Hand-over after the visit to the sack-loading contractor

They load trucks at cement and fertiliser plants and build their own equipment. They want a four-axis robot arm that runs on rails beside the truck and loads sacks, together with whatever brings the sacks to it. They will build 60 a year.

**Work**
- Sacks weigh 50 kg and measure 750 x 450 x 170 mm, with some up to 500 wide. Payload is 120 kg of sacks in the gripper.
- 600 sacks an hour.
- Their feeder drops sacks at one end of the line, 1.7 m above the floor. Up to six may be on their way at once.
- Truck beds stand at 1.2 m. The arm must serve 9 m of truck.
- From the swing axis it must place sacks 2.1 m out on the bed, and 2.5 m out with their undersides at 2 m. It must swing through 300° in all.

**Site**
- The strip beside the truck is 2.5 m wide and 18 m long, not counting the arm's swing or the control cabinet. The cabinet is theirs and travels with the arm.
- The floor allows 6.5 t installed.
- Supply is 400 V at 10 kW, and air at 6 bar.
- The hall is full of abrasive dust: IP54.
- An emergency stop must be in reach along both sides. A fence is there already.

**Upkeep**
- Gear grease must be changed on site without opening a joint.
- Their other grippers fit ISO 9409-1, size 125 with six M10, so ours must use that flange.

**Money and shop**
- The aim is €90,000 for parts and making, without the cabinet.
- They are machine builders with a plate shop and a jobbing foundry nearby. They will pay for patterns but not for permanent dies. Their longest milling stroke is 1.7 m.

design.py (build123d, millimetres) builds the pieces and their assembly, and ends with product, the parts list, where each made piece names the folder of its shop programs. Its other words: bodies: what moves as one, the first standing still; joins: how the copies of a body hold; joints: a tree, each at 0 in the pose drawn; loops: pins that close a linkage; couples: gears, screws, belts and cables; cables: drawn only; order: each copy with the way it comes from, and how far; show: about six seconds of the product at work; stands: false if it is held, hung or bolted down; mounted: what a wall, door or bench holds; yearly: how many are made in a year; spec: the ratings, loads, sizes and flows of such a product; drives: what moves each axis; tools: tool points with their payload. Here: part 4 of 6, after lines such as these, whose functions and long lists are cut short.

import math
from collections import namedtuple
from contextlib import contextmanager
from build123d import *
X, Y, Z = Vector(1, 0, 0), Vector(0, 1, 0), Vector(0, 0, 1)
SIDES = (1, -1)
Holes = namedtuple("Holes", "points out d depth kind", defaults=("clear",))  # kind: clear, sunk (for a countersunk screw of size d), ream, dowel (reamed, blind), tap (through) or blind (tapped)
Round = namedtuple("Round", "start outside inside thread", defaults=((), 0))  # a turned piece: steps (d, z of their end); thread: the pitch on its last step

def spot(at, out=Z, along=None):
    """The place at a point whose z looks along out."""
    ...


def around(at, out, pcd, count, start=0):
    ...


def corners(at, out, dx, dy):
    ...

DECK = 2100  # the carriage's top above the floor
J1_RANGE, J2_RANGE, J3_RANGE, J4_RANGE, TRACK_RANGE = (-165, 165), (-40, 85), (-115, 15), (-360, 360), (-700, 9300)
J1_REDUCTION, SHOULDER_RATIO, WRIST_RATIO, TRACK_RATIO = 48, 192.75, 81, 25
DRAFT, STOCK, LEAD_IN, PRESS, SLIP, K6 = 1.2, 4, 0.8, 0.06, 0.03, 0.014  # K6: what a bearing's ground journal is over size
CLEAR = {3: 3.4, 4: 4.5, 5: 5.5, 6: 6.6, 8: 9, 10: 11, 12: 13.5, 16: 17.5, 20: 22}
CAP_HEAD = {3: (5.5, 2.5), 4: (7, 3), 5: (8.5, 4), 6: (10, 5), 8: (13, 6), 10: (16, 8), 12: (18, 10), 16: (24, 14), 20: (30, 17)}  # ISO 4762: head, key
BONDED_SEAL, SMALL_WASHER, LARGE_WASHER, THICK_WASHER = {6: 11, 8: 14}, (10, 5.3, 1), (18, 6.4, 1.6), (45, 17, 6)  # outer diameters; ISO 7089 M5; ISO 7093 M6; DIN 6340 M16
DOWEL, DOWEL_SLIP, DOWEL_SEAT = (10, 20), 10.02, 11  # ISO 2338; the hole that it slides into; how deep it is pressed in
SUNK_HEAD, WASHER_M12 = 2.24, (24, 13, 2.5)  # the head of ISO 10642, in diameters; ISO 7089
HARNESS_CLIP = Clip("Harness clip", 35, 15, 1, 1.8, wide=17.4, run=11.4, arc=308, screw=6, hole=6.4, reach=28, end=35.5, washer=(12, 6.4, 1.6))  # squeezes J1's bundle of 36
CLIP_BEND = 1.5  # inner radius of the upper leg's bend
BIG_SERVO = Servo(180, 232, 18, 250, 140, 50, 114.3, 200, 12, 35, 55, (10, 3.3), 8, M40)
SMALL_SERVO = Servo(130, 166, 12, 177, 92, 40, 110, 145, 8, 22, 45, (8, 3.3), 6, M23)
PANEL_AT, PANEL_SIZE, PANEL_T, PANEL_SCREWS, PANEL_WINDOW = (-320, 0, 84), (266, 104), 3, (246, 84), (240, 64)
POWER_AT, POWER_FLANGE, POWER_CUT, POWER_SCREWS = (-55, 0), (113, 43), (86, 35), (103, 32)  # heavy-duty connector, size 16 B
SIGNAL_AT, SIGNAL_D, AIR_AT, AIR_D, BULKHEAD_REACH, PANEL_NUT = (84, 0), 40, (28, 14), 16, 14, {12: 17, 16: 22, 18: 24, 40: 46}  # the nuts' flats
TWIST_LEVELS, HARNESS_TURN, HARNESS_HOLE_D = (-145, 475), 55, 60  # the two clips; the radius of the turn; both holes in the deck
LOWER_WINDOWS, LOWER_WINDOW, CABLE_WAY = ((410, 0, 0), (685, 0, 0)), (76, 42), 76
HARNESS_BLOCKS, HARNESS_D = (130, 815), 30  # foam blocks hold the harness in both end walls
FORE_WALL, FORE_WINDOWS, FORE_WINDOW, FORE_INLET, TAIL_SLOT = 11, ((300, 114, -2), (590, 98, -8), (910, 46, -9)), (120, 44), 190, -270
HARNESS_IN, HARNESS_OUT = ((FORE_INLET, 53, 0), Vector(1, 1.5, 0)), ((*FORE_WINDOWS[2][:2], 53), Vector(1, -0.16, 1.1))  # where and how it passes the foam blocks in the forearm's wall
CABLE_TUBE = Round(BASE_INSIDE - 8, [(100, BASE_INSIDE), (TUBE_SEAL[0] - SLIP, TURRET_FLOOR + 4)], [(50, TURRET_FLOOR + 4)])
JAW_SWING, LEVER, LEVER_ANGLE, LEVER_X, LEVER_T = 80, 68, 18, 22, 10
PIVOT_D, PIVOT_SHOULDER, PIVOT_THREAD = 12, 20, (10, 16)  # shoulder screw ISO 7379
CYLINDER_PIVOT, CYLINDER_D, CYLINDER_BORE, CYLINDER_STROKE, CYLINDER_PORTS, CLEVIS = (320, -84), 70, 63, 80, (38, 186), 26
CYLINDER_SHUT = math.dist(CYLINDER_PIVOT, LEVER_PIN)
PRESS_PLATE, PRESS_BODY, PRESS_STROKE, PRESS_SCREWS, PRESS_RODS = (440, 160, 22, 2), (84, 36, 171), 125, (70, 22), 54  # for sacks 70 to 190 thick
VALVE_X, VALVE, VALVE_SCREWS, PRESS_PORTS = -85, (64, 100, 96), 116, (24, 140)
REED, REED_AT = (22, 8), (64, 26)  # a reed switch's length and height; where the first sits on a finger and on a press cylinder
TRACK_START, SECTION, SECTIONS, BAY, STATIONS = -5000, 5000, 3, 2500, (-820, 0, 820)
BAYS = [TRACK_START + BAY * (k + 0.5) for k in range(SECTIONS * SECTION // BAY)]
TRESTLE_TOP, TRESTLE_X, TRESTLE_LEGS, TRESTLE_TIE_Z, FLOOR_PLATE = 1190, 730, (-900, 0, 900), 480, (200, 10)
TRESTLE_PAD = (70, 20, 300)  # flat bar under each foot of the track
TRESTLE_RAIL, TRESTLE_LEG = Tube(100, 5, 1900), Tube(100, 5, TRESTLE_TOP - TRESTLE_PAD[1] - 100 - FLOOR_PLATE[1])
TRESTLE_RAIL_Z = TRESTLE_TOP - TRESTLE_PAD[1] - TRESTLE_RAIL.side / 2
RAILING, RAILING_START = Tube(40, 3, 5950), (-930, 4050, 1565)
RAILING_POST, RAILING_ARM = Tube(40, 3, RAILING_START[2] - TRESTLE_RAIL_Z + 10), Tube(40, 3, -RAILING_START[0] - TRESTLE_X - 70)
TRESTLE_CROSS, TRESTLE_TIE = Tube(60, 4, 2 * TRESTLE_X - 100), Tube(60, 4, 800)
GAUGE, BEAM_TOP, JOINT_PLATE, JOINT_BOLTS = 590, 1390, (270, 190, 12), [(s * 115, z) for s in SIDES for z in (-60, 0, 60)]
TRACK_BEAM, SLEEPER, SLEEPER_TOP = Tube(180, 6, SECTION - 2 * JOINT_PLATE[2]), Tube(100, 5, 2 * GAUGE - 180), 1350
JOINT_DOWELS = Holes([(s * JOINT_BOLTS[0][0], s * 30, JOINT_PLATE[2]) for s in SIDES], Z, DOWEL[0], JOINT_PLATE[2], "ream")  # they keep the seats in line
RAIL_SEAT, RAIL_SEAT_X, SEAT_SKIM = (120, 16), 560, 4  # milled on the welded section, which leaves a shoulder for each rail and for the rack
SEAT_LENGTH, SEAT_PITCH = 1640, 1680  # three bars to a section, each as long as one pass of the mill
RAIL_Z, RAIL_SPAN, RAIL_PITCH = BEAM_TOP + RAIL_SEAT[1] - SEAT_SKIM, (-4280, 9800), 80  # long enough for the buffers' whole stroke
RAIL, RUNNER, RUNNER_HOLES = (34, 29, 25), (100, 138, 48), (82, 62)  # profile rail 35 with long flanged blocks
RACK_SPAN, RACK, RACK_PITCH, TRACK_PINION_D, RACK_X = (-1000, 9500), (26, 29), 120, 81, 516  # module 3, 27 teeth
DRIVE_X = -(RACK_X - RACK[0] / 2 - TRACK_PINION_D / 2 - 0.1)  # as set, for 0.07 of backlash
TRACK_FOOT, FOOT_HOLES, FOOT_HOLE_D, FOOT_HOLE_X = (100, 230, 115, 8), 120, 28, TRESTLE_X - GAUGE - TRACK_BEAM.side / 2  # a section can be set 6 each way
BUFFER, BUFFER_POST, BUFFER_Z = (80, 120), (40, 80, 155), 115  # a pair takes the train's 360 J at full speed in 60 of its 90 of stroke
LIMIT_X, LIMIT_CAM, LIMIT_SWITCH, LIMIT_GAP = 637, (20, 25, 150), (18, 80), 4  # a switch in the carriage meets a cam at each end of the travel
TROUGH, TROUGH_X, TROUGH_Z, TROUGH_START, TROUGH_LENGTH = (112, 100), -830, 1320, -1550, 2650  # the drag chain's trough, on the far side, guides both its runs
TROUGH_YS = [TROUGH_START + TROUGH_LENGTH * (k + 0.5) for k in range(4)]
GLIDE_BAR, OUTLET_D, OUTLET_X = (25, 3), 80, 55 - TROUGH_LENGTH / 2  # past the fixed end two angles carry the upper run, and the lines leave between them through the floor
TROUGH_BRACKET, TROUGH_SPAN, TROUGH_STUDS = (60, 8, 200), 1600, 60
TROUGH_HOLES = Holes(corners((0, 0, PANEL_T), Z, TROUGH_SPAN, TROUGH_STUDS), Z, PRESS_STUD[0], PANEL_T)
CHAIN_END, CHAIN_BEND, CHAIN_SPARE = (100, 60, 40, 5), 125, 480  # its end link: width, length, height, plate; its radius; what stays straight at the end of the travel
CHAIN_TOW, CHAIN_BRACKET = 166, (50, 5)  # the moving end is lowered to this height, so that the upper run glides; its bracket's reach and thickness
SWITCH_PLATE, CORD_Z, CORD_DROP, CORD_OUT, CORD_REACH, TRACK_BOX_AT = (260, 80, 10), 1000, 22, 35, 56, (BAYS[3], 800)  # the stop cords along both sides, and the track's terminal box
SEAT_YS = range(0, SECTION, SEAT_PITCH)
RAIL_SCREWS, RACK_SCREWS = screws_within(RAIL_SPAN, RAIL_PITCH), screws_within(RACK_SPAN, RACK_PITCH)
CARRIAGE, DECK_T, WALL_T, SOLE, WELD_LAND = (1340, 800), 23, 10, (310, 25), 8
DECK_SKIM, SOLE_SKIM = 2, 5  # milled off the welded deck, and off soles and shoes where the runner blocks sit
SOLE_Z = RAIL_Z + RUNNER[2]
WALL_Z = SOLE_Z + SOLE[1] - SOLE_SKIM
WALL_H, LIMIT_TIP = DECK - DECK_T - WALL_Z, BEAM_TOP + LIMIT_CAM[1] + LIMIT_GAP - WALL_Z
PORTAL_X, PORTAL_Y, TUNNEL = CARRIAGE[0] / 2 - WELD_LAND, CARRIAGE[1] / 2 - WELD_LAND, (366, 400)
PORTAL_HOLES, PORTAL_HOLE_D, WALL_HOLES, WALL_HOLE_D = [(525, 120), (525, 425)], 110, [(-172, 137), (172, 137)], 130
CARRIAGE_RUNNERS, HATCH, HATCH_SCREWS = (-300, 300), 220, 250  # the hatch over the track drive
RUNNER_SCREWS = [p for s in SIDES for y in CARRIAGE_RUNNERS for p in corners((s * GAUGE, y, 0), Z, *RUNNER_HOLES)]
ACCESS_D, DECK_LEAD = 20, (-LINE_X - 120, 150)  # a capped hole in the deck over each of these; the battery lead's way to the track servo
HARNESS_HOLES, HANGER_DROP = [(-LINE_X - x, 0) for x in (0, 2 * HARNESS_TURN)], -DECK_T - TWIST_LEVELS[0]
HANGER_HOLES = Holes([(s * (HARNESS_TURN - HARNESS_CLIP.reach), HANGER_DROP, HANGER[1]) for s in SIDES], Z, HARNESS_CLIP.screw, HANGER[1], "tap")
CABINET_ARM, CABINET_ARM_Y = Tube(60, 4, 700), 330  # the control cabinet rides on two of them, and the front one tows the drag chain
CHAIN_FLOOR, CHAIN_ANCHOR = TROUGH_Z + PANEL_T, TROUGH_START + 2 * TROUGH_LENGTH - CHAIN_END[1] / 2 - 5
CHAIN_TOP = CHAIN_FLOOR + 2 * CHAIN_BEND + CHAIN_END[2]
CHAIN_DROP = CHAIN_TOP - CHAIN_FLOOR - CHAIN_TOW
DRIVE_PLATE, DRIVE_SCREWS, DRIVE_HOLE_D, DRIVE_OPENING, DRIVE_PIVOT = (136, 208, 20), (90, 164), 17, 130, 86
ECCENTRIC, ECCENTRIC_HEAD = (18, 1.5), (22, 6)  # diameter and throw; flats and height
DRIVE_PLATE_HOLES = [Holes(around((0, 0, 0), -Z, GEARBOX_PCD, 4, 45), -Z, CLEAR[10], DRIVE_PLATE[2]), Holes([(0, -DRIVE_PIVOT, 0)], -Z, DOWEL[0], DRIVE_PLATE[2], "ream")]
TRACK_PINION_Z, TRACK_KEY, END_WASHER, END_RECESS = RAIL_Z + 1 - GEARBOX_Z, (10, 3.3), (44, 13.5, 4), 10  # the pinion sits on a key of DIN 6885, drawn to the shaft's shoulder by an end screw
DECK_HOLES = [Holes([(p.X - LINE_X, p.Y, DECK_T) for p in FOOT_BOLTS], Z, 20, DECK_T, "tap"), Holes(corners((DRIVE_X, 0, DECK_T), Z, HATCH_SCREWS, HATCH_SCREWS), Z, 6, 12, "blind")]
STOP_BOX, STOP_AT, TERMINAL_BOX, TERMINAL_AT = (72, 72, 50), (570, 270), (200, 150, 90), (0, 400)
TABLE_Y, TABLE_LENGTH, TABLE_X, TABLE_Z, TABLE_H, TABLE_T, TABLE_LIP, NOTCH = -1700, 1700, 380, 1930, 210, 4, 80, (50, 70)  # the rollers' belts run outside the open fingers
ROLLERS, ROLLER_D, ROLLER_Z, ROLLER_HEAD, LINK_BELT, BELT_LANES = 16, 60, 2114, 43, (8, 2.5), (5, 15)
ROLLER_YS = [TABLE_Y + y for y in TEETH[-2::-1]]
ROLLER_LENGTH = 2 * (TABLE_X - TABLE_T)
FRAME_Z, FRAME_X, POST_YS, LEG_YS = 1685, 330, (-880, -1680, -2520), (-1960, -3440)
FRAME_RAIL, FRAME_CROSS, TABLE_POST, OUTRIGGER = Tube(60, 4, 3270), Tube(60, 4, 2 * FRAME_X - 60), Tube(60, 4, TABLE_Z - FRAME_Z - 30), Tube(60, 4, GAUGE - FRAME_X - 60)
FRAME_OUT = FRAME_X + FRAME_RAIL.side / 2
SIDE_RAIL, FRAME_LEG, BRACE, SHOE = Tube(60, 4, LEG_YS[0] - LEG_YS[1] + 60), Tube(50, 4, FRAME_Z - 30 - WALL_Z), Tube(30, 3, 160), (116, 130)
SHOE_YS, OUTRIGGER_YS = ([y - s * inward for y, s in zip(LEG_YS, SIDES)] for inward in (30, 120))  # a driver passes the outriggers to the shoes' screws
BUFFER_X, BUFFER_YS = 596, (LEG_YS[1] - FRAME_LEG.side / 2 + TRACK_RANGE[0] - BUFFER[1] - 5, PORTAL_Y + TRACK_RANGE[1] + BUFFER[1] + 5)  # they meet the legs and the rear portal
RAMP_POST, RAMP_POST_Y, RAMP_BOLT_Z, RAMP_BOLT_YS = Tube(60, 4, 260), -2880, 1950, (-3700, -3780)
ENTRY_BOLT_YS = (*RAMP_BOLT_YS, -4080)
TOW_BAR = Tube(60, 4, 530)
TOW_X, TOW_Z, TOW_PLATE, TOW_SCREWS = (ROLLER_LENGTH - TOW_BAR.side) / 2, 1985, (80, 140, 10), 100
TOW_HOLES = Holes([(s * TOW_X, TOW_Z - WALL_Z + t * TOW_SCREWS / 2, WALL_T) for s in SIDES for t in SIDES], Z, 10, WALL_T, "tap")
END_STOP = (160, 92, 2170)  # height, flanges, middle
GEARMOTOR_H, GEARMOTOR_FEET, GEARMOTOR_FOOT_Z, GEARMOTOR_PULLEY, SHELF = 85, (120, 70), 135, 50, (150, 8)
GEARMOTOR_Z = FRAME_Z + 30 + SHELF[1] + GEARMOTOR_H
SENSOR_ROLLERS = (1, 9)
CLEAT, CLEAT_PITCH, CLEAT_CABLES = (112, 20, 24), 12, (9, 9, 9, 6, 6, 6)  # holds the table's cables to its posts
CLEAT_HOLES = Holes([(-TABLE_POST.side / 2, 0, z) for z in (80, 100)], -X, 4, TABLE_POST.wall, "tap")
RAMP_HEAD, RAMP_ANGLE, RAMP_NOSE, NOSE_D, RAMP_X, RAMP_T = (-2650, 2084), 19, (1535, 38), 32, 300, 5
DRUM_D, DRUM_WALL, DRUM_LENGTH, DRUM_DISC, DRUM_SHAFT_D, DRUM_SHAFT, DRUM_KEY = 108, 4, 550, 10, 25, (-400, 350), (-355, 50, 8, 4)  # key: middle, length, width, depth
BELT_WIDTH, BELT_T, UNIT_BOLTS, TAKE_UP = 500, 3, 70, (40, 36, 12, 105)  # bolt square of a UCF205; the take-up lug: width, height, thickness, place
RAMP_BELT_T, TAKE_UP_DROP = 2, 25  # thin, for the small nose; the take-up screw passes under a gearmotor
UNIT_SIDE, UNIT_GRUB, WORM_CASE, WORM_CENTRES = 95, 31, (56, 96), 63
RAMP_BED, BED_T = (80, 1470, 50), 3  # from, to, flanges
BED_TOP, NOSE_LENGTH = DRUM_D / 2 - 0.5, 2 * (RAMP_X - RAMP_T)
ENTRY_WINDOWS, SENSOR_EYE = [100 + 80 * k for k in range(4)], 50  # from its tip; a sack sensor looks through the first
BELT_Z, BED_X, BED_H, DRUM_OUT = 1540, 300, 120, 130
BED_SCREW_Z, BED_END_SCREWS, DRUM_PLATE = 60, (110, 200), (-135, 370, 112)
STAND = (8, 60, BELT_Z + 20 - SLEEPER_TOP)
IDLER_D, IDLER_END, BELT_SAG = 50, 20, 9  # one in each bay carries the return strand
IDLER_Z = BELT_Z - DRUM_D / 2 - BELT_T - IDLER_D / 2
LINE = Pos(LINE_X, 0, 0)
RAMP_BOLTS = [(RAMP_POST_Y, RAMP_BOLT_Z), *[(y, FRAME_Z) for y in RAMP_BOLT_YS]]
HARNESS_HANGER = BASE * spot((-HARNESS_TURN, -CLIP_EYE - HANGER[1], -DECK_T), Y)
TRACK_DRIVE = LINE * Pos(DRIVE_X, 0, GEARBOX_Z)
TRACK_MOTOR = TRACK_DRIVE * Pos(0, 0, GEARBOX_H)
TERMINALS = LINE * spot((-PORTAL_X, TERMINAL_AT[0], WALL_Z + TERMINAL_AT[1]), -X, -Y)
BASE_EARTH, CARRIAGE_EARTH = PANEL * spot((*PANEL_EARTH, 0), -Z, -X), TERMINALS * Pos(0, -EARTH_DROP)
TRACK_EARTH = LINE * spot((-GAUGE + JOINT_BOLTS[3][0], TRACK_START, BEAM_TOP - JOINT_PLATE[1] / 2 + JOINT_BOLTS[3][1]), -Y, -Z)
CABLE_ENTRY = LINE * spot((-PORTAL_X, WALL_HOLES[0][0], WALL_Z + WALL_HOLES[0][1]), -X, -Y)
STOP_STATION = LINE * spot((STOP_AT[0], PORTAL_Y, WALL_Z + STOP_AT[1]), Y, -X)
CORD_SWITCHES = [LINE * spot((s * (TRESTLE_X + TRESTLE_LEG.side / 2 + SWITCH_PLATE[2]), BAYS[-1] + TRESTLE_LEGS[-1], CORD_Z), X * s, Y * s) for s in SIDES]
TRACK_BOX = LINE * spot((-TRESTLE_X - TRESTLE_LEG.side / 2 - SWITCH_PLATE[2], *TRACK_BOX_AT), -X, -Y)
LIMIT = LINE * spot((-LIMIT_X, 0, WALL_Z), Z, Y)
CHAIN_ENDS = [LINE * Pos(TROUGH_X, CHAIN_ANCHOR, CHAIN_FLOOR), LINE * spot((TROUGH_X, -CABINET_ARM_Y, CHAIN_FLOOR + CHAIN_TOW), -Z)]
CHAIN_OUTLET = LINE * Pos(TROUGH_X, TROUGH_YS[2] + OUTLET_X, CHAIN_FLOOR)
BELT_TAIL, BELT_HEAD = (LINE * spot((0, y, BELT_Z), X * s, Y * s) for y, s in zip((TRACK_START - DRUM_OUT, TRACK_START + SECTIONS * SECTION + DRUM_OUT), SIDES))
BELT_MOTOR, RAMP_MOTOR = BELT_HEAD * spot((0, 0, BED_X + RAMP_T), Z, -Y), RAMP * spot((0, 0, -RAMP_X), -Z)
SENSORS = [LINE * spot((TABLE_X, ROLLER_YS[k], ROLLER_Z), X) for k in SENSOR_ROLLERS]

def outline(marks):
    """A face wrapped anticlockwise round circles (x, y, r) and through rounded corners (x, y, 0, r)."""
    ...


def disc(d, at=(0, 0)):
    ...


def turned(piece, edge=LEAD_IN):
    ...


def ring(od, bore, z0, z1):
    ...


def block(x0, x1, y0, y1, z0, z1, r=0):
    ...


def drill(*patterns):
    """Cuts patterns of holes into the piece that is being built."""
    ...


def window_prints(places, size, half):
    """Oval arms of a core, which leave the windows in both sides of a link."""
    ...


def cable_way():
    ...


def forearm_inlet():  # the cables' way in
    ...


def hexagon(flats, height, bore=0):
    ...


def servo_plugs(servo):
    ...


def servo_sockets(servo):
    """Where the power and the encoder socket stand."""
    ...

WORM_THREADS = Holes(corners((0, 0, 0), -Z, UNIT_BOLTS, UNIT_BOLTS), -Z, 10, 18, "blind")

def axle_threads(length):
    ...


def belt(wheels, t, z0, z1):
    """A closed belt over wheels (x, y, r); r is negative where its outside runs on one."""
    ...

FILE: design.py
def make_motor_belt():
    return belt([(0, 0, ROLLER_HEAD / 2), (0, GEARMOTOR_Z - ROLLER_Z, GEARMOTOR_PULLEY / 2)], LINK_BELT[1], 0, LINK_BELT[0])


def make_ramp_belt():
    return belt([(0, 0, DRUM_D / 2), (*RAMP_NOSE, NOSE_D / 2)], RAMP_BELT_T, -BELT_WIDTH / 2, BELT_WIDTH / 2)


def make_long_belt():
    r, xs = DRUM_D / 2, [bay + STATIONS[-1] - TRACK_START + DRUM_OUT for bay in BAYS]
    strand = [mark for x in xs for mark in ((x - BAY / 2, -BELT_SAG, r), (x, IDLER_Z - BELT_Z, -IDLER_D / 2 - BELT_T))]
    return belt([(0, 0, r), *strand, (SECTIONS * SECTION + 2 * DRUM_OUT, 0, r)], BELT_T, -BELT_WIDTH / 2, BELT_WIDTH / 2)


# ================================================================ bought: air and electrics
def clevis_thread(pin):
    return Holes([(CLEVIS / 2 - PIVOT_SHOULDER, 0, pin)], X, *PIVOT_THREAD, "tap")

def clevis(pin, back, slot):
    """A fork about a pin along x at z = pin, whose back lies at z = back; one ear is tapped for the shoulder screw."""
    way, half, width = math.copysign(1, pin - back), CLEVIS / 2, PIVOT_SHOULDER + PIVOT_THREAD[1]
    with BuildPart() as fork:
        add(block(half - width, half, -half, half, back, pin + half * way, 2))
        add(block(-LEVER_T / 2 - 0.5, LEVER_T / 2 + 0.5, -CLEVIS, CLEVIS, pin - slot * way, pin + CLEVIS * way), mode=Mode.SUBTRACT)
        with Locations(spot((half, 0, pin), X)):
            add([ring(PIVOT_D, 0, -PIVOT_SHOULDER, 0), ring(PIVOT_THREAD[0], 0, -width, 0)], mode=Mode.SUBTRACT)
    return fork.part


def reed_switches(stroke):
    """A switch at each end of the stroke, on a rail that joins their leads."""
    with BuildPart() as pair:
        add(block(0, stroke, -3, 3, -1, 3))
        with Locations((0, 0), (stroke, 0)):
            add(block(-REED[0] / 2, REED[0] / 2, -4, 4, -1, REED[1], 1))
    return pair.part


def make_finger_cylinder_barrel():
    with BuildPart() as barrel:
        add([clevis(0, 25, 22), turned(Round(24, [(CYLINDER_D, 52), (CYLINDER_D - 2, 172), (CYLINDER_D, 200), (36, 208)]), 0.5)])
        with Locations(*[spot((CYLINDER_D / 2, 0, z), X) for z in CYLINDER_PORTS]):
            add(ring(14, 0, -2, 16))  # flow valves with push-in ends
        add(spot((CYLINDER_D / 2 - 1, 0, REED_AT[0]), X, Z) * reed_switches(CYLINDER_STROKE))
        add([ring(CYLINDER_BORE, 0, 52, 76 + CYLINDER_STROKE), ring(20.1, 0, 52, 208)], mode=Mode.SUBTRACT)
    return barrel.part


def make_finger_cylinder_rod():
    with BuildPart() as rod:
        add([turned(Round(52.1, [(CYLINDER_BORE - 0.1, 76), (20, CYLINDER_SHUT - 32)]), 0.4), clevis(CYLINDER_SHUT, CYLINDER_SHUT - 40, 28)])
    return rod.part


PRESS_THREADS = [Holes(corners((0, 0, z), out, *PRESS_SCREWS), out, 6, 12, kind) for z, out, kind in ((0, -Z, "blind"), (PRESS_BODY[2] + 14, Z, "tap"))]


def make_press_cylinder_body():
    length, width, height = PRESS_BODY
    with BuildPart() as body:
        add(block(-length / 2, length / 2, -width / 2, width / 2, 0, height, 3))
        with Locations(*[spot((length / 2, 0, z), X) for z in PRESS_PORTS]):
            add(ring(14, 0, -2, 16))
        add(spot((0, width / 2, REED_AT[1]), Y, Z) * reed_switches(PRESS_STROKE))
        add([ring(20, 0, 18, 34 + PRESS_STROKE), ring(10.1, 0, 18, height)], mode=Mode.SUBTRACT)
        with GridLocations(PRESS_RODS, 0, 2, 1):
            add(ring(12.1, 0, 6, height), mode=Mode.SUBTRACT)
        drill(PRESS_THREADS[0])
    return body.part


def make_press_cylinder_slide():
    length, width, height = PRESS_BODY
    with BuildPart() as slide:
        add([block(-length / 2, length / 2, -width / 2, width / 2, height + 2, height + 14, 3), turned(Round(18, [(19.9, 34), (10, height + 3)]), 0)])
        with GridLocations(PRESS_RODS, 0, 2, 1):
            add(ring(12, 0, 8, height + 3))
        drill(PRESS_THREADS[1])
    return slide.part


VALVE_PORTS = [(x, y, VALVE[2] + 14) for y in (-36, 36, 0) for x in (-14, 14)]
VALVE_THREADS = Holes([(0, s * VALVE_SCREWS / 2, 0) for s in SIDES], -Z, 6, 12, "tap")


def make_valve_terminal():
    width, length, height = VALVE
    with BuildPart() as terminal:
        add([block(-width / 2, width / 2, -length / 2 - 16, length / 2 + 16, 0, 12, 4), block(-width / 2, width / 2, -length / 2, length / 2, 12, 40)])
        with GridLocations(0, 36, 1, 3):
            add(block(-width / 2, width / 2, -13, 13, 40, height, 3))
        with Locations(*VALVE_PORTS):
            add(ring(14, 0, -15, 0))
        drill(VALVE_THREADS)
    return terminal.part


def make_bulkhead(d):
    """A socket or air coupling with a collar on z = 0 and its thread through the panel."""
    return turned(Round(-BULKHEAD_REACH, [(d, 0), (d + 6, 4), (d, 24)], [(0, 10), (d - 6, 24)]))


def make_power_socket():
    with BuildPart() as socket:
        with BuildSketch():
            RectangleRounded(*POWER_FLANGE, 4)
        extrude(amount=4)
        length, width = (v / 2 for v in POWER_CUT)
        add([block(-length - 3, length + 3, -width - 3, width + 3, 0, 29, 4), block(1 - length, length - 1, 1 - width, width - 1, -BULKHEAD_REACH, 0, 3)])
        add(block(-length, length, -width, width, 14, 29, 2), mode=Mode.SUBTRACT)
        with GridLocations(*POWER_SCREWS, 2, 2):
            Hole(CLEAR[4] / 2)
    return socket.part


def make_bulkhead_nut(d):
    return hexagon(PANEL_NUT[d], 4, d)


def make_earth_terminal(d):
    with BuildPart() as terminal:
        extrude(outline([(0, 0, d), (d + 4, 0, 3.5)]), 1, dir=Z)
        Hole(d / 2 + 0.2)
        with Locations((d + 4, 0)):
            add(ring(5.5, 0, 1, 12))
    return terminal.part


def make_cable_gland():
    """Closed round a lead of 3."""
    with BuildPart() as gland:
        add([hexagon(15, 5), turned(Round(-6, [(12, 0), (13, 18)]), 0.5)])
        add(ring(3.2, 0, -7, 19), mode=Mode.SUBTRACT)
    return gland.part


def make_wall_grommet():
    with BuildPart() as grommet:
        add([ring(WALL_HOLE_D + 10, HARNESS_D, 0, 3), ring(WALL_HOLE_D + 0.6, WALL_HOLE_D - 10, -WALL_T, 0)])
    return grommet.part


def make_trough_grommet():
    return turned(Round(-PANEL_T - 2, [(OUTLET_D + 0.6, 0), (OUTLET_D + 10, 3)], [(OUTLET_D - 8, 3)]), 1)


def make_cheek_grommet():
    return turned(Round(-16, [(40, 0), (48, 3)], [(25, 3)]), 0.5)


def make_deck_grommet():
    return turned(Round(-DECK_T, [(ACCESS_D, 0), (ACCESS_D + 6, 3)], [(4, 3)]), 0.5)


def make_harness_grommet():
    return turned(Round(-DECK_T - 2, [(HARNESS_HOLE_D + 0.6, 0), (HARNESS_HOLE_D + 10, 3)], [(CABLE_TUBE.inside[0][0], 3)]), 1)


def make_deck_cap():
    return turned(Round(-8, [(ACCESS_D + 0.6, 0)], [(ACCESS_D - 3, -2), (0, 0)]), 0.3)


def make_chain_end():
    width, length, height, t = CHAIN_END
    with BuildPart() as link:
        Box(width, length, height, align=(Align.CENTER, Align.CENTER, Align.MIN))
        add(block(8 - width / 2, width / 2 - 8, -length, length, t, height), mode=Mode.SUBTRACT)
        with GridLocations(TROUGH_STUDS, 0, 2, 1):
            Hole(CLEAR[6] / 2)
    return link.part


def make_harness_block():
    with BuildPart() as foam:
        add(cable_way())
        add(block(HARNESS_BLOCKS[0] - 10, HARNESS_BLOCKS[0] + 10, -CABLE_WAY, CABLE_WAY, -CABLE_WAY, CABLE_WAY), mode=Mode.INTERSECT)
        extrude(Plane.YZ * disc(HARNESS_D), 2 * HARNESS_BLOCKS[0], dir=X, mode=Mode.SUBTRACT)
    return foam.part


def forearm_block(opening, passage, across):
    """Foam that fills an opening of the forearm's wall round the harness."""
    at, heading = passage
    with BuildPart() as foam:
        add(opening)
        add(spot(at, across) * block(-100, 100, -100, 100, -7, 7), mode=Mode.INTERSECT)
        add(Plane(at, z_dir=heading) * ring(HARNESS_D, 0, -60, 60), mode=Mode.SUBTRACT)
    return foam.part


def make_inlet_block():
    return forearm_block(forearm_inlet(), HARNESS_IN, Y)


def make_outlet_block():
    return forearm_block(window_prints(FORE_WINDOWS[2:], FORE_WINDOW, 110), HARNESS_OUT, Z)


def make_p_clip_band(clip):
    r, b = clip.d / 2 + clip.liner + clip.t / 2, CLIP_BEND + clip.t / 2  # to the middle of the band: the loop, the upper leg's bend
    zl, zu = r + clip.t / 2, 1.5 * clip.t + 0.2
    fall = math.asin((zl - zu - b) / (r + b))
    xb = (r + b) * math.cos(fall)
    deg = math.degrees(fall)
    with BuildPart() as band:
        with BuildLine(Plane.XZ) as path:
            Line((clip.end, clip.t / 2), (0, clip.t / 2))
            CenterArc((0, zl), r, -90, -270 - deg)
            CenterArc((xb, zu + b), b, 180 - deg, 90 + deg)
            Line((xb, zu), (clip.end, zu))
        with BuildSketch(Plane(origin=(clip.end, 0, clip.t / 2), x_dir=(0, 1, 0), z_dir=(-1, 0, 0))):
            Rectangle(clip.width, clip.t)
        sweep(path=path.line)
        with Locations((clip.reach, 0)):
            Cylinder(clip.hole / 2, 10, mode=Mode.SUBTRACT)
        fillet(band.edges().filter_by(Axis.Z).group_by(Axis.X)[-1], 0.4 * clip.width)  # the legs' rounded ends
    return band.part


def make_p_clip_liner(clip):
    r = clip.d / 2 + clip.liner  # the band's inside
    zl = r + clip.t
    with BuildPart() as liner:
        with BuildSketch(Plane.YZ) as channel:  # a channel that grips the band's edges
            with Locations((0, (clip.t + clip.liner - 0.8) / 2)):
                Rectangle(clip.wide, clip.t + clip.liner + 0.8)
            with Locations((0, clip.t / 2)):
                Rectangle(clip.width + 0.1, clip.t + 0.1, mode=Mode.SUBTRACT)
            with Locations((0, -0.5)):
                Rectangle(clip.width - 4, 1.2, mode=Mode.SUBTRACT)
        extrude(amount=clip.run)
        revolve(channel.sketch, axis=Axis((0, 0, zl), (0, 1, 0)), revolution_arc=clip.arc)
        split(bisect_by=Plane.XY)  # the screw presses the lips flat on the face below
    return liner.part


def make_cable_cleat():
    length, width, height = CLEAT
    with BuildPart() as cleat:
        add(block(4, length, -width / 2, width / 2, 0, height, 2))
        drill(*[Holes([(CLEAT_PITCH * k, width / 2, 14)], Y, d + 0.2, width) for k, d in enumerate(CLEAT_CABLES, 1)],
              Holes([(z, 0, height) for _, _, z in CLEAT_HOLES.points], Z, CLEAR[4], height))
    return cleat.part


def wall_box(size):
    """A box with a lid seam and two ears, its back on z = 0."""
    w, h, deep = size[0] / 2, size[1] / 2, size[2]
    with BuildPart() as box:
        add([block(-w, w, -h, h, 0, deep - 12, 6), block(1 - w, w - 1, 1 - h, h - 1, 0, deep, 6), block(-w - 18, w + 18, -12, 12, 0, 3, 4)])
        with GridLocations(2 * w + 18, 0, 2, 1):
            Hole(CLEAR[6] / 2)
    return box.part


def make_terminal_box():
    with BuildPart() as box:
        add([wall_box(TERMINAL_BOX), ring(56, 48, TERMINAL_BOX[2], TERMINAL_BOX[2] + 30)])  # the inlet for the cabinet's trailing cable
    return box.part


def make_stop_button():
    with BuildPart() as station:
        add([wall_box(STOP_BOX), turned(Round(STOP_BOX[2] - 2, [(28, STOP_BOX[2] + 16), (40, STOP_BOX[2] + 32)]), 2)])
    return station.part


def make_cord_switch():
    """A stop station with an eye for the cord on each side."""
    with BuildPart() as station:
        add([make_stop_button(), spot((0, 0, CORD_OUT - SWITCH_PLATE[2]), X) * Pos(-CORD_DROP, 0) * ring(12, 0, -CORD_REACH, CORD_REACH)])
    return station.part


def make_cord_eye():
    with BuildPart() as eye:
        add(ring(10, 0, 0, CORD_OUT - 10))
        with Locations(spot((0, 0, CORD_OUT), X)):
            add(turned(Round(-5, [(28, 5)], [(14, 5)]), 2))
    return eye.part


def make_limit_switch():
    """With its upper nut, which stands on z = 0."""
    d, length = LIMIT_SWITCH
    with BuildPart() as switch:
        add([turned(Round(LIMIT_TIP, [(d, LIMIT_TIP + length)])), hexagon(PANEL_NUT[d], 4)])
    return switch.part


def make_sack_sensor():
    with BuildPart() as sensor:
        add([block(-12, 12, -12, 70, 0, 2), block(-10, 10, 32, 70, 2, 24, 2)])
        Hole(CLEAR[8] / 2)
        add(Pos(0, SENSOR_EYE) * ring(CLEAR[8], 0, 0, 3), mode=Mode.SUBTRACT)
    return sensor.part


# ================================================================ putting it together, in the order of assembly
# Screws of the reducers are of grade 12.9, the others 8.8. Those without a lock nut are set with thread locker, and the carriers' faces and the battery box's rim with liquid gasket.
COPIES, JOINS, JOINTS, LOOPS, COUPLES, DRIVES, STEPS = {}, [], [], [], [], [], [[]]


def axis(place, way=Z):
    return (place * Pos(way)).position - place.position


def copy(piece, body, place):
    COPIES.setdefault(piece, []).append((body, place))
    return f"{piece}-{len(COPIES[piece])}"


def put(piece, body, *places, way=None, travel=120, **joins):
    """One step: copies of a piece come in along their own z, or from way; weld=[...], press=[...] name what they are joined to."""
    names = [copy(piece, body, place) for place in places]
    STEPS[-1].append({"put": names, "from": way or axis(places[0]), "travel": travel})
    JOINS.extend([name, other, how] for how, others in joins.items() for other in others for name in names)
    return names


def unit(place, parts, way=None, travel=120):
    """One step: the parts of a bought unit, each on its body."""
    names = [copy(piece, body, place) for piece, body in parts.items()]
    STEPS[-1].append({"put": names, "from": way or axis(place), "travel": travel})
    return names


def by_way_of(*moves):
    """The last step's copies come in by several straight moves, counted from their place outward."""
    STEPS[-1][-1] = {"put": STEPS[-1][-1]["put"], "path": moves}


def lay(piece, body, place):
    # a conveyor belt is drawn round its drums and spliced; an elastic belt is stretched over the roller's head before the axle is screwed in
    STEPS[-1].append({"put": [copy(piece, body, place)], "in_place": "wound"})
    return STEPS[-1][-1]["put"][0]


def screws(d, length, body, place, points, out=Z, kind="Cap screw"):
    return put(f"{kind} M{d}x{length}", body, *[place * spot(p, out) for p in points], travel=length + 2)


def nuts(d, body, place, points, out):
    return put(f"Lock nut M{d}", body, *[place * spot(p, out) for p in points], travel=20)


def through_bolts(d, length, body, place, points, out, grip):
    screws(d, length, body, place, points, out)
    nuts(d, body, place, [Vector(p) - out * grip for p in points], -out)


def sealed_screw(d, length, body, place):
    """A screw on a bonded seal, where its hole opens into a grease room."""
    put(f"Bonded seal M{d}", body, place, travel=20)
    screws(d, length, body, place, [(0, 0, 1)])


def fit_nipple(body, place, ways):
    put("Grease nipple", body, place * spot(ways[0].points[0], ways[0].out, Z), travel=20)


def dowels(body, place, holes, into):
    put("Dowel {}x{}".format(*DOWEL), body, *[place * spot(Vector(p) - holes.out * DOWEL_SEAT, holes.out) for p in holes.points], travel=30, press=into)


def studs(body, place, holes, into):
    """Pressed in from the side that the holes are drilled from."""
    put("Press stud", body, *[place * Location(Plane(p, z_dir=-holes.out)) for p in holes.points], way=axis(place, holes.out), travel=25, press=into)


def fit_clip(clip, body, place):
    unit(place * Pos(clip.reach, 0, 0) * Rot(0, 0, 180), {f"{clip.name} band": body, f"{clip.name} liner": body}, travel=30)
    legs = 2 * clip.t + 0.2
    put(f"Washer M{clip.screw}", body, place * Pos(0, 0, legs), way=axis(place, (Z - X).normalized()), travel=20)
    screws(clip.screw, 12, body, place, [(0, 0, legs + clip.washer[2])])


def fit_box(piece, size, body, place):
    put(piece, body, place)
    screws(6, 12, body, place, [(s * (size[0] / 2 + 9), 0, 3) for s in SIDES])


def fit_chain_end(body, place, grip, length):
    put("Chain end", body, place)
    through_bolts(6, length, body, place, [(s * TROUGH_STUDS / 2, 0, CHAIN_END[3]) for s in SIDES], Z, CHAIN_END[3] + grip)


def plug_tubes(piece, tube, ends):
    for k, (body, place) in enumerate(COPIES[piece], 1):
        for end in ends:
            put(f"Tube plug {tube.side}", body, place * spot((0, 0, end * tube.length), Z if end else -Z), travel=25, press=[f"{piece}-{k}"])


def lifted(holes, grip):
    """Where the heads bear on what is screwed to those holes."""
    return [Vector(p) + holes.out * grip for p in holes.points], holes.out


@contextmanager
def aside(name, way, travel):
    STEPS.append([])
    yield
    steps = STEPS.pop()
    STEPS[-1] += [{"group": name, "steps": steps}, {"put": ["@" + name], "from": way, "travel": travel}]


def joint(name, on, moves, place, way=Z, kind="hinge", **more):
    JOINTS.append({"name": name, "type": kind, "on": on, "moves": moves, "at": place.position, "axis": axis(place, way), **more})


def loop(first, second, place, way=Z):
    LOOPS.append({"between": [first, second], "at": place.position, "axis": axis(place, way)})


def drive(name, by, rated, peak, speed, brake=False):
    DRIVES.append({"joint": name, "by": by[:2], "rated": rated, "peak": peak, "speed": speed, "brake": brake})


def from_pose(limits, now):
    return [limit - now for limit in limits]


def build_trestle(bay):
    at, legs = LINE * Pos(0, bay, 0), {}
    for s in SIDES:
        for y in TRESTLE_LEGS:
            plate = put("Floor plate", "frame", at * Pos(s * TRESTLE_X, y, 0))
            legs[s, y], = put("Trestle leg", "frame", at * Pos(s * TRESTLE_X, y, FLOOR_PLATE[1]), weld=plate)
        for a, b in zip(TRESTLE_LEGS, TRESTLE_LEGS[1:]):
            put("Trestle tie", "frame", at * spot((s * TRESTLE_X, a + TRESTLE_LEG.side / 2, TRESTLE_TIE_Z), Y), way=Z, weld=[legs[s, a], legs[s, b]])
        place = at * spot((s * TRESTLE_X, -TRESTLE_RAIL.length / 2, TRESTLE_RAIL_Z), Y)
        rail = put("Trestle rail", "frame", place, way=Z, weld=[legs[s, y] for y in TRESTLE_LEGS])
        put("Trestle pad", "frame", *[at * spot((s * TRESTLE_X, y - TRESTLE_PAD[2] / 2, TRESTLE_TOP - TRESTLE_PAD[1] / 2), Y) for y in STATIONS], way=Z, weld=rail)
        put("Cord eye", "frame", at * spot((s * (TRESTLE_X + TRESTLE_LEG.side / 2), TRESTLE_LEGS[0], CORD_Z - CORD_DROP), X * s), weld=[legs[s, TRESTLE_LEGS[0]]])
        for y in STATIONS[::2]:
            if s < 0 and bay + y > RAILING_START[1]:
                arm = put("Railing arm", "frame", at * spot((-TRESTLE_X - TRESTLE_RAIL.side / 2, y, TRESTLE_RAIL_Z), -X), weld=rail)
                put("Railing post", "frame", at * spot((RAILING_START[0], y, RAILING_START[2] - RAILING.side / 2), -Z), way=-X, weld=arm)
    for y in TRESTLE_LEGS:
        put("Trestle cross tube", "frame", at * spot((-TRESTLE_CROSS.length / 2, y, TRESTLE_TIE_Z), X), way=Z, weld=[legs[s, y] for s in SIDES])
    for box in (*CORD_SWITCHES, TRACK_BOX):
        if leg := legs.get((round(axis(box).X), round(box.position.Y - bay))):
            put("Switch plate", "frame", box * Pos(0, 0, -SWITCH_PLATE[2]), weld=[leg])


def build_track_section(start):
    bays, beams = [bay for bay in BAYS if start < bay < start + SECTION], []
    for s, tube, seat in zip(SIDES, ("Track beam", "Rack beam"), ("Rail seat", "Rack seat")):
        beam = put(tube, "frame", LINE * spot((s * GAUGE, start + JOINT_PLATE[2], BEAM_TOP - TRACK_BEAM.side / 2), Y), way=Z)
        for y, way in ((start, -Y), (start + SECTION - JOINT_PLATE[2], Y)):
            put("Joint plate", "frame", LINE * spot((s * GAUGE, y, BEAM_TOP - JOINT_PLATE[1] / 2), Y), way=way, weld=beam)
        bars = put(seat, "frame", *[LINE * Pos(s * RAIL_SEAT_X, start + y, BEAM_TOP) for y in SEAT_YS], weld=beam)
        for place in [LINE * spot((s * (GAUGE + TRACK_BEAM.side / 2), bay + y, TRESTLE_TOP), Z, X * s) for bay in bays for y in STATIONS]:
            foot = put("Track foot", "frame", place, way=X * s, weld=beam)
            put("Jack nut", "frame", place * Pos(FOOT_HOLE_X, 0, TRACK_FOOT[3]), weld=foot)
        for y, t in zip(BUFFER_YS, SIDES):
            if start < y < start + SECTION:
                put("Buffer post", "frame", LINE * spot((s * BUFFER_X, y - t * BUFFER_POST[1] / 2, RAIL_Z), Z, X * t), weld=[bars[int(y - start) // SEAT_PITCH]])  # once the seats are milled
        beams += beam
    for y, t in zip(TRACK_RANGE, SIDES):
        if start < y < start + SECTION:
            put("Limit cam", "frame", LINE * spot((-LIMIT_X, y, BEAM_TOP + LIMIT_CAM[1] / 2), -Y * t), way=Z, weld=beams[1:])
    brackets = [y + s * TROUGH_SPAN / 2 for y in TROUGH_YS for s in SIDES]
    put("Trough bracket", "frame", *[LINE * spot((-GAUGE - TRACK_BEAM.side / 2, y, TROUGH_Z - TROUGH_BRACKET[1] / 2), -X) for y in brackets if start < y < start + SECTION], weld=beams[1:])
    for bay in bays:
        for y in STATIONS[::2]:
            sleeper = put("Sleeper", "frame", LINE * spot((-SLEEPER.length / 2, bay + y, SLEEPER_TOP - SLEEPER.side / 2), X), way=-Z, travel=200, weld=beams)
            put("Bed stand", "frame", *[LINE * Pos(s * (BED_X + STAND[0] / 2), bay + y, SLEEPER_TOP) for s in SIDES], weld=sleeper)


def build_track():
    for bay in BAYS:
        build_trestle(bay)
    put("Railing", "frame", LINE * spot(RAILING_START, Y), way=Z, weld=[f"Railing post-{k + 1}" for k in range(len(COPIES["Railing post"]))])
    for piece, tube, ends in (("Trestle rail", TRESTLE_RAIL, (0, 1)), ("Railing", RAILING, (0, 1)), ("Railing post", RAILING_POST, [1])):
        plug_tubes(piece, tube, ends)
    starts = [TRACK_START + k * SECTION for k in range(SECTIONS)]
    for k, start in enumerate(starts):
        with aside(f"track section {k + 1}", Z, 500):
            build_track_section(start)
    feet = [(s * TRESTLE_X, bay + y) for s in SIDES for bay in BAYS for y in STATIONS]
    screws(20, 40, "frame", LINE, [(x, y, TRESTLE_TOP + 40) for x, y in feet], kind="Bolt")  # they level the track, which is then shimmed
    holds = [Vector(x, y + s * FOOT_HOLES / 2, TRESTLE_TOP + TRACK_FOOT[3]) for x, y in feet for s in SIDES]
    put("Thick washer", "frame", *[LINE * Pos(p) for p in holds], travel=20)
    screws(16, 30, "frame", LINE, [p + Z * THICK_WASHER[2] for p in holds], kind="Bolt")
    for k, (_, plate) in enumerate(COPIES["Joint plate"], 1):
        if round(plate.position.Y) in starts[1:]:
            put("Dowel {}x{}".format(*DOWEL), "frame", *[plate * Pos(x, y, -DOWEL[1] / 2) for x, y, _ in JOINT_DOWELS.points], travel=30, press=[f"Joint plate-{k}"])
    joints = [Vector(s * GAUGE + x, y, BEAM_TOP - JOINT_PLATE[1] / 2 + z) for y in starts[1:] for s in SIDES for x, z in JOINT_BOLTS]
    screws(12, 40, "frame", LINE, [p + Y * JOINT_PLATE[2] for p in joints], Y, "Bolt")
    put("Nut M12", "frame", *[LINE * spot(p - Y * JOINT_PLATE[2], -Y) for p in joints], travel=30)
    put("Earth terminal M12", "frame", TRACK_EARTH)
    screws(12, 30, "frame", TRACK_EARTH, [(0, 0, 1)], kind="Bolt")
    put("Nut M12", "frame", TRACK_EARTH * spot((0, 0, -JOINT_PLATE[2]), -Z), travel=30)
    heads, runners = LINE * Pos(0, 0, RAIL_Z + RAIL[1] - 10), (*CARRIAGE_RUNNERS, *SHOE_YS)
    covered = [y for y in RAIL_SCREWS if any(abs(y - at) < (RUNNER[1] + CAP_HEAD[8][0]) / 2 for at in runners)]
    for s in SIDES:
        rail = unit(LINE * Pos(s * GAUGE, 0, RAIL_Z), {"Rail": "frame"})  # rail and rack come in butted lengths, each drawn as one
        rail += [copy("Runner block", "carriage", LINE * Pos(s * GAUGE, y, RAIL_Z)) for y in runners]
        screws(8, 30, "frame", heads, [(s * GAUGE, y, 0) for y in RAIL_SCREWS if y not in covered])
        screws(8, 30, "frame", heads, [(s * GAUGE, y, 0) for y in covered])
        STEPS[-1][-1]["aside"] = {runner: [0, 2 * RUNNER[1], 0] for runner in rail[1:]}
    put("Rack", "frame", LINE * Pos(-RACK_X, 0, RAIL_Z))
    screws(8, 30, "frame", heads, [(-RACK_X, y, 0) for y in RACK_SCREWS])
    for y, t in zip(BUFFER_YS, SIDES):
        put("Buffer", "frame", *[LINE * spot((s * BUFFER_X, y, RAIL_Z + BUFFER_Z), Y * t) for s in SIDES], travel=40)
    for k, y in enumerate(TROUGH_YS, 1):
        place = LINE * spot((TROUGH_X, y, TROUGH_Z), Z, Y)
        with aside(f"chain trough {k}", Z, 120):
            trough = put("Chain trough", "frame", place)
            if y > CHAIN_ANCHOR:  # spot-welded to the walls, level with the top of the lower run
                put("Glide bar", "frame", *[place * spot((-s * TROUGH_LENGTH / 2, s * (TROUGH[0] / 2 - PANEL_T), PANEL_T + CHAIN_END[2]), X * s, -Y * s) for s in SIDES], way=Z, weld=trough)
            studs("frame", place, TROUGH_HOLES, trough)
        under = [p - Z * (PANEL_T + TROUGH_BRACKET[1]) for p in TROUGH_HOLES.points]
        put("Large washer", "frame", *[place * spot(p, -Z) for p in under], travel=20)
        nuts(6, "frame", place, [p - Z * LARGE_WASHER[2] for p in under], -Z)
    fit_chain_end("frame", CHAIN_ENDS[0], PANEL_T, 16)
    put("Trough grommet", "frame", CHAIN_OUTLET, press=["Chain trough-3"])
    by_way_of(Z * 10, Y * (2 * TROUGH_LENGTH + 100))
    fit_box("Terminal box", TERMINAL_BOX, "frame", TRACK_BOX)
    for place in CORD_SWITCHES:
        fit_box("Cord switch", STOP_BOX, "frame", place)
    joint("track", "frame", "carriage", LINE * Pos(GAUGE, 0, SOLE_Z), Y, "slide", range=TRACK_RANGE)


def build_drum(name, on, place, plate, half, take_up, motor_at=None, gearmotor=None, torques=None):
    """A drum between two plates that stand at half to each side; place has x toward the belt and y up."""
    last = round(axis(motor_at).dot(axis(place))) if motor_at else 1
    shaft, grubs = motor_at * spot((0, 0, -half - RAMP_T), -Z) if motor_at else place * spot((0, 0, 0), -Z), []
    for s in (-last, last):
        face, driven = place * spot((0, 0, s * (half + RAMP_T)), Z * s, Y), motor_at is not None and s == last
        level, out = -TAKE_UP_DROP * driven, s * (half + RAMP_T + 12)
        with aside(f"{name} {'second' if s == last else 'first'} side", axis(face), 130):
            side = put(plate, on, place * Pos(0, 0, s * (half + RAMP_T / 2) - RAMP_T / 2))
            put("Take up lug", on, place * spot((TAKE_UP[3], level, s * (half + RAMP_T)), X, Y * s), way=axis(face), weld=side)
            if driven:
                motor = unit(motor_at, {f"{gearmotor} gearmotor case": on, f"{gearmotor} gearmotor hub": name})
                screws(10, 20, on, motor_at, *lifted(WORM_THREADS, RAMP_T), "Bolt")
                drive(name, motor, *torques, 560)
            else:
                unit(face, {"Bearing unit housing": on, "Bearing unit ring": name})
                grubs.append(face * spot(((DRUM_SHAFT_D - SLIP) / 2 + 8, 0, UNIT_GRUB), X))
                screws(10, 30, on, face, corners((0, 0, 14), Z, UNIT_BOLTS, UNIT_BOLTS), kind="Bolt")
                put("Nut M10", on, *[face * spot(p, -Z) for p in corners((0, 0, -RAMP_T), Z, UNIT_BOLTS, UNIT_BOLTS)], travel=20)
            put("Nut M10", on, place * spot((TAKE_UP[3] + TAKE_UP[2], level, out), X), travel=20)  # locks the take-up screw
            screws(10, take_up, on, place, [(take_up + (WORM_CASE[0] if driven else UNIT_SIDE / 2), level, out)], X, "Bolt")
        if s != last:
            with aside(name, -axis(shaft), 900):
                bar = put("Drum shaft" if motor_at else "Tail drum shaft", name, shaft)
                discs = [put("Drum disc", name, shaft * spot((0, 0, t * (DRUM_LENGTH / 2 - DRUM_DISC - 6)), Z * t), travel=200, weld=bar)[0] for t in SIDES]
                shell, = put("Drum shell", name, shaft, travel=700, weld=discs)
                lagging = lay("Drum lagging", name, shaft)
                JOINS.append([lagging, shell, "glue"])
                if motor_at:
                    put("Drum key", name, shaft * spot((DRUM_SHAFT_D / 2 - DRUM_KEY[3], 0, DRUM_KEY[0]), X, Z), travel=20)
    put("Set screw", name, *grubs, travel=20)
    joint(name, on, name, LINE * Pos(0, place.position.Y, place.position.Z), -X)
    return lagging


def build_long_belt():
    """The head drum, at the far end, pulls the loaded strand. Six sacks ask for 71 N m when the belt's fabric back slides
    on a dusty bed (friction 0.4); the lagging (0.4) passes 111 N m."""
    for bay in BAYS:
        put("Belt bed", "frame", LINE * spot((0, bay, BELT_Z + BED_TOP), -Z, Y), way=Z)
    z = BELT_Z + BED_TOP - BED_SCREW_Z
    head = build_drum("belt drum", "frame", BELT_HEAD, "Drum plate", BED_X, 160, BELT_MOTOR, "Belt", (120, 240))
    tail = build_drum("tail drum", "frame", BELT_TAIL, "Drum plate", BED_X, 160)
    for s in SIDES:
        through_bolts(6, 20, "frame", LINE, [(s * (BED_X + STAND[0]), bay + y, z) for bay in BAYS for y in STATIONS[::2]], X * s, STAND[0] + BED_T)
        by_way_of(-X * s * 20, Y * 200, -Z * 600, X * s * 1000)
        for end in (BELT_TAIL, BELT_HEAD):
            through_bolts(6, 16, "frame", end, [(DRUM_OUT + x, z - BELT_Z, s * (BED_X + RAMP_T)) for x in BED_END_SCREWS], Z * s, RAMP_T + BED_T)
    band = lay("Long belt", "frame", BELT_TAIL)
    COUPLES.append({"follows": "tail drum", "drive": "belt drum", "between": [tail, head], "belt": band})
    for k, bay in enumerate(BAYS, 1):
        name, place = f"return roller {k}", LINE * spot((-BED_X, bay + STATIONS[-1], IDLER_Z), X)
        roller, _ = unit(place, {"Return roller": name, "Return axle": "frame"}, -Z, 60)
        for holes in axle_threads(2 * BED_X):
            screws(8, 20, "frame", place, *lifted(holes, STAND[0]))
        joint(name, "frame", name, place, -Z)
        COUPLES.append({"follows": name, "drive": "belt drum", "between": [roller, head], "belt": band, "crossed": True})


def fit_servo(size, place, body, rotor, shaft=None):
    """shaft: the rotor's place, where it stands turned in its stator."""
    name = "Large servo" if size is BIG_SERVO else "Small servo"
    parts = unit(place, {f"{name} stator": body, f"{name} rotor": rotor, f"{name} brake": body, f"{name} encoder": body})
    COPIES[f"{name} rotor"][-1] = (rotor, shaft or place)
    joint(rotor, body, rotor, place)
    return parts


def fix_servo(size, place, body, *moves):
    screws(size.screw, 35 if size is BIG_SERVO else 25, body, place, around((0, 0, size.flange), Z, size.pcd, 4, 45))
    for socket, fitting in zip(servo_sockets(size), servo_plugs(size)):
        put(fitting.name, body, place * socket * Pos(0, 0, 4), travel=20)
        if moves:
            by_way_of(*moves)

def build_track_drive():
    body, plate = "carriage", LINE * Pos(DRIVE_X, 0, WALL_Z)
    with aside("track drive", Z, 800):
        dowels(body, plate, DRIVE_PLATE_HOLES[1], put("Drive plate", body, plate))
        _, shaft, sleeve = unit(TRACK_DRIVE, {"Track gearbox case": body, "Track gearbox shaft": "track pinion", "Track gearbox input": "track rotor"})
        screws(10, 35, body, plate, *lifted(DRIVE_PLATE_HOLES[0], 0))
        pinion, = put("Track pinion", "track pinion", TRACK_DRIVE * Pos(0, 0, TRACK_PINION_Z), way=-Z)
        end = TRACK_DRIVE * spot((0, 0, TRACK_PINION_Z + END_RECESS), -Z)
        put("End washer", "track pinion", end, travel=20)
        screws(12, 30, "track pinion", end, [(0, 0, END_WASHER[2])], kind="Bolt")
    put("Eccentric bush", body, plate * Pos(0, DRIVE_PIVOT), travel=700)
    screws(10, 40, body, plate, [(0, DRIVE_PIVOT, DRIVE_PLATE[2] + 1 + ECCENTRIC_HEAD[1])])
    holds = corners((0, 0, DRIVE_PLATE[2]), Z, *DRIVE_SCREWS)
    put("Washer M12", body, *[plate * Pos(p) for p in holds], travel=700)
    screws(12, 40, body, plate, [p + Z * WASHER_M12[2] for p in holds])  # tightened once the mesh is set at the rack's highest tooth
    motor = fit_servo(SMALL_SERVO, TRACK_MOTOR, body, "track rotor")
    STEPS[-1][-1]["travel"] = 600
    fix_servo(SMALL_SERVO, TRACK_MOTOR, body, -Y * 20, Z * 130, Y * 100, Z * 400)
    joint("track pinion", body, "track pinion", TRACK_DRIVE)
    COUPLES.append({"follows": "track pinion", "drive": "track", "ratio": 360 / (math.pi * TRACK_PINION_D), "between": [pinion, "Rack-1"], "unit": True})
    COUPLES.append({"follows": "track rotor", "drive": "track pinion", "ratio": TRACK_RATIO, "between": [sleeve, shaft], "unit": True})
    drive("track", motor, 6000, 10000, 500, True)  # both limited by the gearbox


def build_carriage():
    body = "carriage"
    with aside("carriage", Z, 900):
        soles = [put(piece, body, LINE * spot((0, 0, SOLE_Z - SOLE_SKIM), Z, X * s))[0] for s, piece in zip(SIDES, ("Sole", "Drive sole"))]
        portals = [put(piece, body, LINE * spot((0, y, WALL_Z), -Y), way=Z, weld=soles)[0] for piece, y in (("Front portal", WALL_T - PORTAL_Y), ("Rear portal", PORTAL_Y))]
        walls = [put(piece, body, LINE * spot((s * x - WALL_T / 2, 0, WALL_Z), X), way=Z, travel=700, weld=[*portals, sole])[0]
                 for s, sole, outer in zip(SIDES, soles, ("Near wall", "Far wall")) for piece, x in (("Inner wall", TUNNEL[0] + WALL_T / 2 + 1), (outer, PORTAL_X - WALL_T / 2))]
        deck = put("Deck plate", body, LINE * Pos(0, 0, DECK - DECK_T), weld=[*portals, *walls])
        put("Harness hanger", body, HARNESS_HANGER, way=-Z, weld=deck)
        put("Cabinet arm", body, *[LINE * spot((-PORTAL_X, s * CABINET_ARM_Y, CHAIN_TOP + CABINET_ARM.side / 2), -X) for s in SIDES], weld=walls[-1:])
        plug_tubes("Cabinet arm", CABINET_ARM, [1])
        put("Limit switch", body, LIMIT)
        by_way_of(Z * 60, X * (LIMIT_X + DRIVE_X), Z * 700)
        put("Limit switch nut", body, LIMIT * spot((0, 0, SOLE_Z - WALL_Z), -Z), travel=40)
    put("Cap screw M10x35", body, *[LINE * Pos(p + Z * WALL_Z) for p in RUNNER_SCREWS], travel=DECK - SOLE_Z + 20)
    build_track_drive()
    put("Deck cap", body, *[LINE * Pos(p + Z * DECK) for p in RUNNER_SCREWS], travel=20, press=["Deck plate-1"])
    put("Deck grommet", body, LINE * Pos(*DECK_LEAD, DECK), travel=30, press=["Deck plate-1"])
    put("Harness grommet", body, *[LINE * Pos(*at, DECK) for at in HARNESS_HOLES], travel=30, press=deck)
    for s, at in zip(SIDES, HANGER_HOLES.points):
        fit_clip(HARNESS_CLIP, body, HARNESS_HANGER * spot(at, Z, X * s))
    put("Wall grommet", body, CABLE_ENTRY, travel=30, press=["Far wall-1"])
    put("Hatch cover", body, LINE * Pos(DRIVE_X, 0, DECK))
    screws(6, 12, body, LINE * Pos(0, 0, DECK - DECK_T), *lifted(DECK_HOLES[1], PANEL_T))
    fit_box("Terminal box", TERMINAL_BOX, body, TERMINALS)
    fit_box("Stop button", STOP_BOX, body, STOP_STATION)
    put("Earth terminal M6", body, CARRIAGE_EARTH, travel=20)
    screws(6, 12, body, CARRIAGE_EARTH, [(0, 0, 1)])
    reach, t = CHAIN_BRACKET
    with aside("chain bracket", -Y, 200):
        put("Chain bracket", body, CHAIN_ENDS[1] * spot((0, -reach, -CHAIN_DROP / 2), Y))
        fit_chain_end(body, CHAIN_ENDS[1], t, 20)
    through_bolts(6, 80, body, LINE * Pos(TROUGH_X, -CABINET_ARM_Y, CHAIN_TOP), [(s * TROUGH_STUDS / 2, 0, CABINET_ARM.side) for s in SIDES], Z, CABINET_ARM.side + t)


def build_table_frame():
    """One weldment: rails, posts, the notched sides, legs and tow bars."""
    body, rails, sides, top = "carriage", [], [], FRAME_Z + FRAME_RAIL.side / 2
    for s in SIDES:
        rail = put("Frame rail", body, LINE * spot((s * FRAME_X, TABLE_Y + TABLE_LENGTH / 2, FRAME_Z), -Y), way=Z)
        arms = put("Outrigger", body, *[LINE * spot((s * FRAME_OUT, y, FRAME_Z), X * s) for y in OUTRIGGER_YS], weld=rail)
        outer = put("Side rail", body, LINE * spot((s * GAUGE, LEG_YS[0] + SIDE_RAIL.side / 2, FRAME_Z), -Y), way=X * s, weld=arms)
        for y, shoe_y, t in zip(LEG_YS, SHOE_YS, (-1, 1)):
            leg = put("Frame leg", body, LINE * Pos(s * GAUGE, y, WALL_Z), way=-Z, weld=outer)
            foot = (s * GAUGE, y + t * FRAME_LEG.side / 2, top - SIDE_RAIL.side - BRACE.length / math.sqrt(2))
            put("Brace", body, LINE * spot(foot, (Y * t + Z).normalized(), Z - Y * t), way=(Y * t - Z).normalized(), weld=leg + outer)
            put("Shoe", body, LINE * Pos(s * GAUGE, shoe_y, SOLE_Z - SOLE_SKIM), way=-Z, weld=leg)
        post = put("Ramp post", body, LINE * Pos(s * FRAME_X, RAMP_POST_Y, top), weld=rail)
        for y, z in (*RAMP_BOLTS, (ENTRY_BOLT_YS[-1], FRAME_Z)):
            put("Crush sleeve", body, LINE * spot((s * FRAME_OUT, y, z), X * s), weld=rail if y in ENTRY_BOLT_YS else post)
        posts = put("Table post", body, *[LINE * Pos(s * FRAME_X, y, top) for y in POST_YS], weld=rail)
        side = put("Table side", body, LINE * spot((s * TABLE_X, TABLE_Y, TABLE_Z + TABLE_H), -X * s, Y * s), way=Z, weld=posts)
        bar = put("Tow bar", body, LINE * spot((s * TOW_X, -PORTAL_Y - TOW_PLATE[2], TOW_Z), -Y), way=-X * s, weld=side)
        put("Tow plate", body, LINE * spot((s * TOW_X, -PORTAL_Y, TOW_Z), -Y), way=Y, weld=bar)
        rails, sides = rails + rail, sides + side
    put("Frame cross tube", body, *[LINE * spot((-FRAME_CROSS.length / 2, y, FRAME_Z), X) for y in POST_YS], way=-Z, weld=rails)
    put("Motor shelf", body, *[LINE * Pos(0, y, top) for y in ROLLER_YS[::ROLLERS // 2]], way=X, travel=800, weld=rails)
    put("End stop", body, LINE * spot((0, TABLE_Y + TABLE_LENGTH / 2, END_STOP[2]), -Y, Z), way=Z, weld=sides)
    for piece, tube, ends in (("Frame rail", FRAME_RAIL, (0, 1)), ("Side rail", SIDE_RAIL, (0, 1)), ("Ramp post", RAMP_POST, [1]), ("Tow bar", TOW_BAR, [1])):
        plug_tubes(piece, tube, ends)


def build_table():
    body = "carriage"
    with aside("table frame", -Y, 300):
        build_table_frame()
    put("Cap screw M10x35", body, *[LINE * Pos(p) for s in SIDES for y in SHOE_YS for p in corners((s * GAUGE, y, WALL_Z), Z, *RUNNER_HOLES)], travel=300)
    screws(10, 20, body, LINE * spot((0, WALL_T - PORTAL_Y, WALL_Z), -Y), *lifted(TOW_HOLES, TOW_PLATE[2]), "Bolt")
    places = [LINE * spot((-ROLLER_LENGTH / 2, y, ROLLER_Z), X) for y in ROLLER_YS]
    for k, place in enumerate(places[::ROLLERS // 2], 1):
        zone, at = f"table zone {k}", place * Pos(0, GEARMOTOR_Z - ROLLER_Z, 0)
        drive(zone, unit(at, {"Table gearmotor case": body, "Table gearmotor shaft": zone}), 23, 46, 840)  # its inverter stops it
        by_way_of(Z * 5, X * 80, Z * 600)
        screws(8, 20, body, at, corners((0, 12 - GEARMOTOR_H, GEARMOTOR_FOOT_Z), Y, *GEARMOTOR_FEET), Y)
        joint(zone, body, zone, at, -Z)
    for k, place in enumerate(places):
        name, zone = f"roller {k + 1}", 2 * k // ROLLERS + 1
        shell, _ = unit(place, {"Roller": name, "Roller axle": body}, Z)
        joint(name, body, name, place, -Z)
        if k % (ROLLERS // 2):
            band = lay("Link belt", body, places[k - 1] * Pos(0, 0, BELT_LANES[(k - 1) % 2]))
            COUPLES.append({"follows": name, "drive": f"roller {k}", "between": [shell, f"Roller-{k}"], "belt": band})
        else:
            band = lay("Motor belt", body, place * Pos(0, 0, BELT_LANES[1]))
            COUPLES.append({"follows": name, "drive": f"table zone {zone}", "between": [shell, f"Table gearmotor shaft-{zone}"], "belt": band})
    for post in [LINE * Pos(-FRAME_X, y, FRAME_Z + FRAME_RAIL.side / 2) for y in POST_YS[:2]]:
        put("Cable cleat", body, post * spot((-TABLE_POST.side / 2, 0, 0), -X, Z), travel=40)
        screws(4, 30, body, post, *lifted(CLEAT_HOLES, CLEAT[2]))
    put("Sack sensor", body, *SENSORS)
    for s in SIDES:
        screws(8, 20, body, LINE, [(s * (TABLE_X + 2 * (s > 0 and k in SENSOR_ROLLERS)), y, ROLLER_Z) for k, y in enumerate(ROLLER_YS)], X * s)
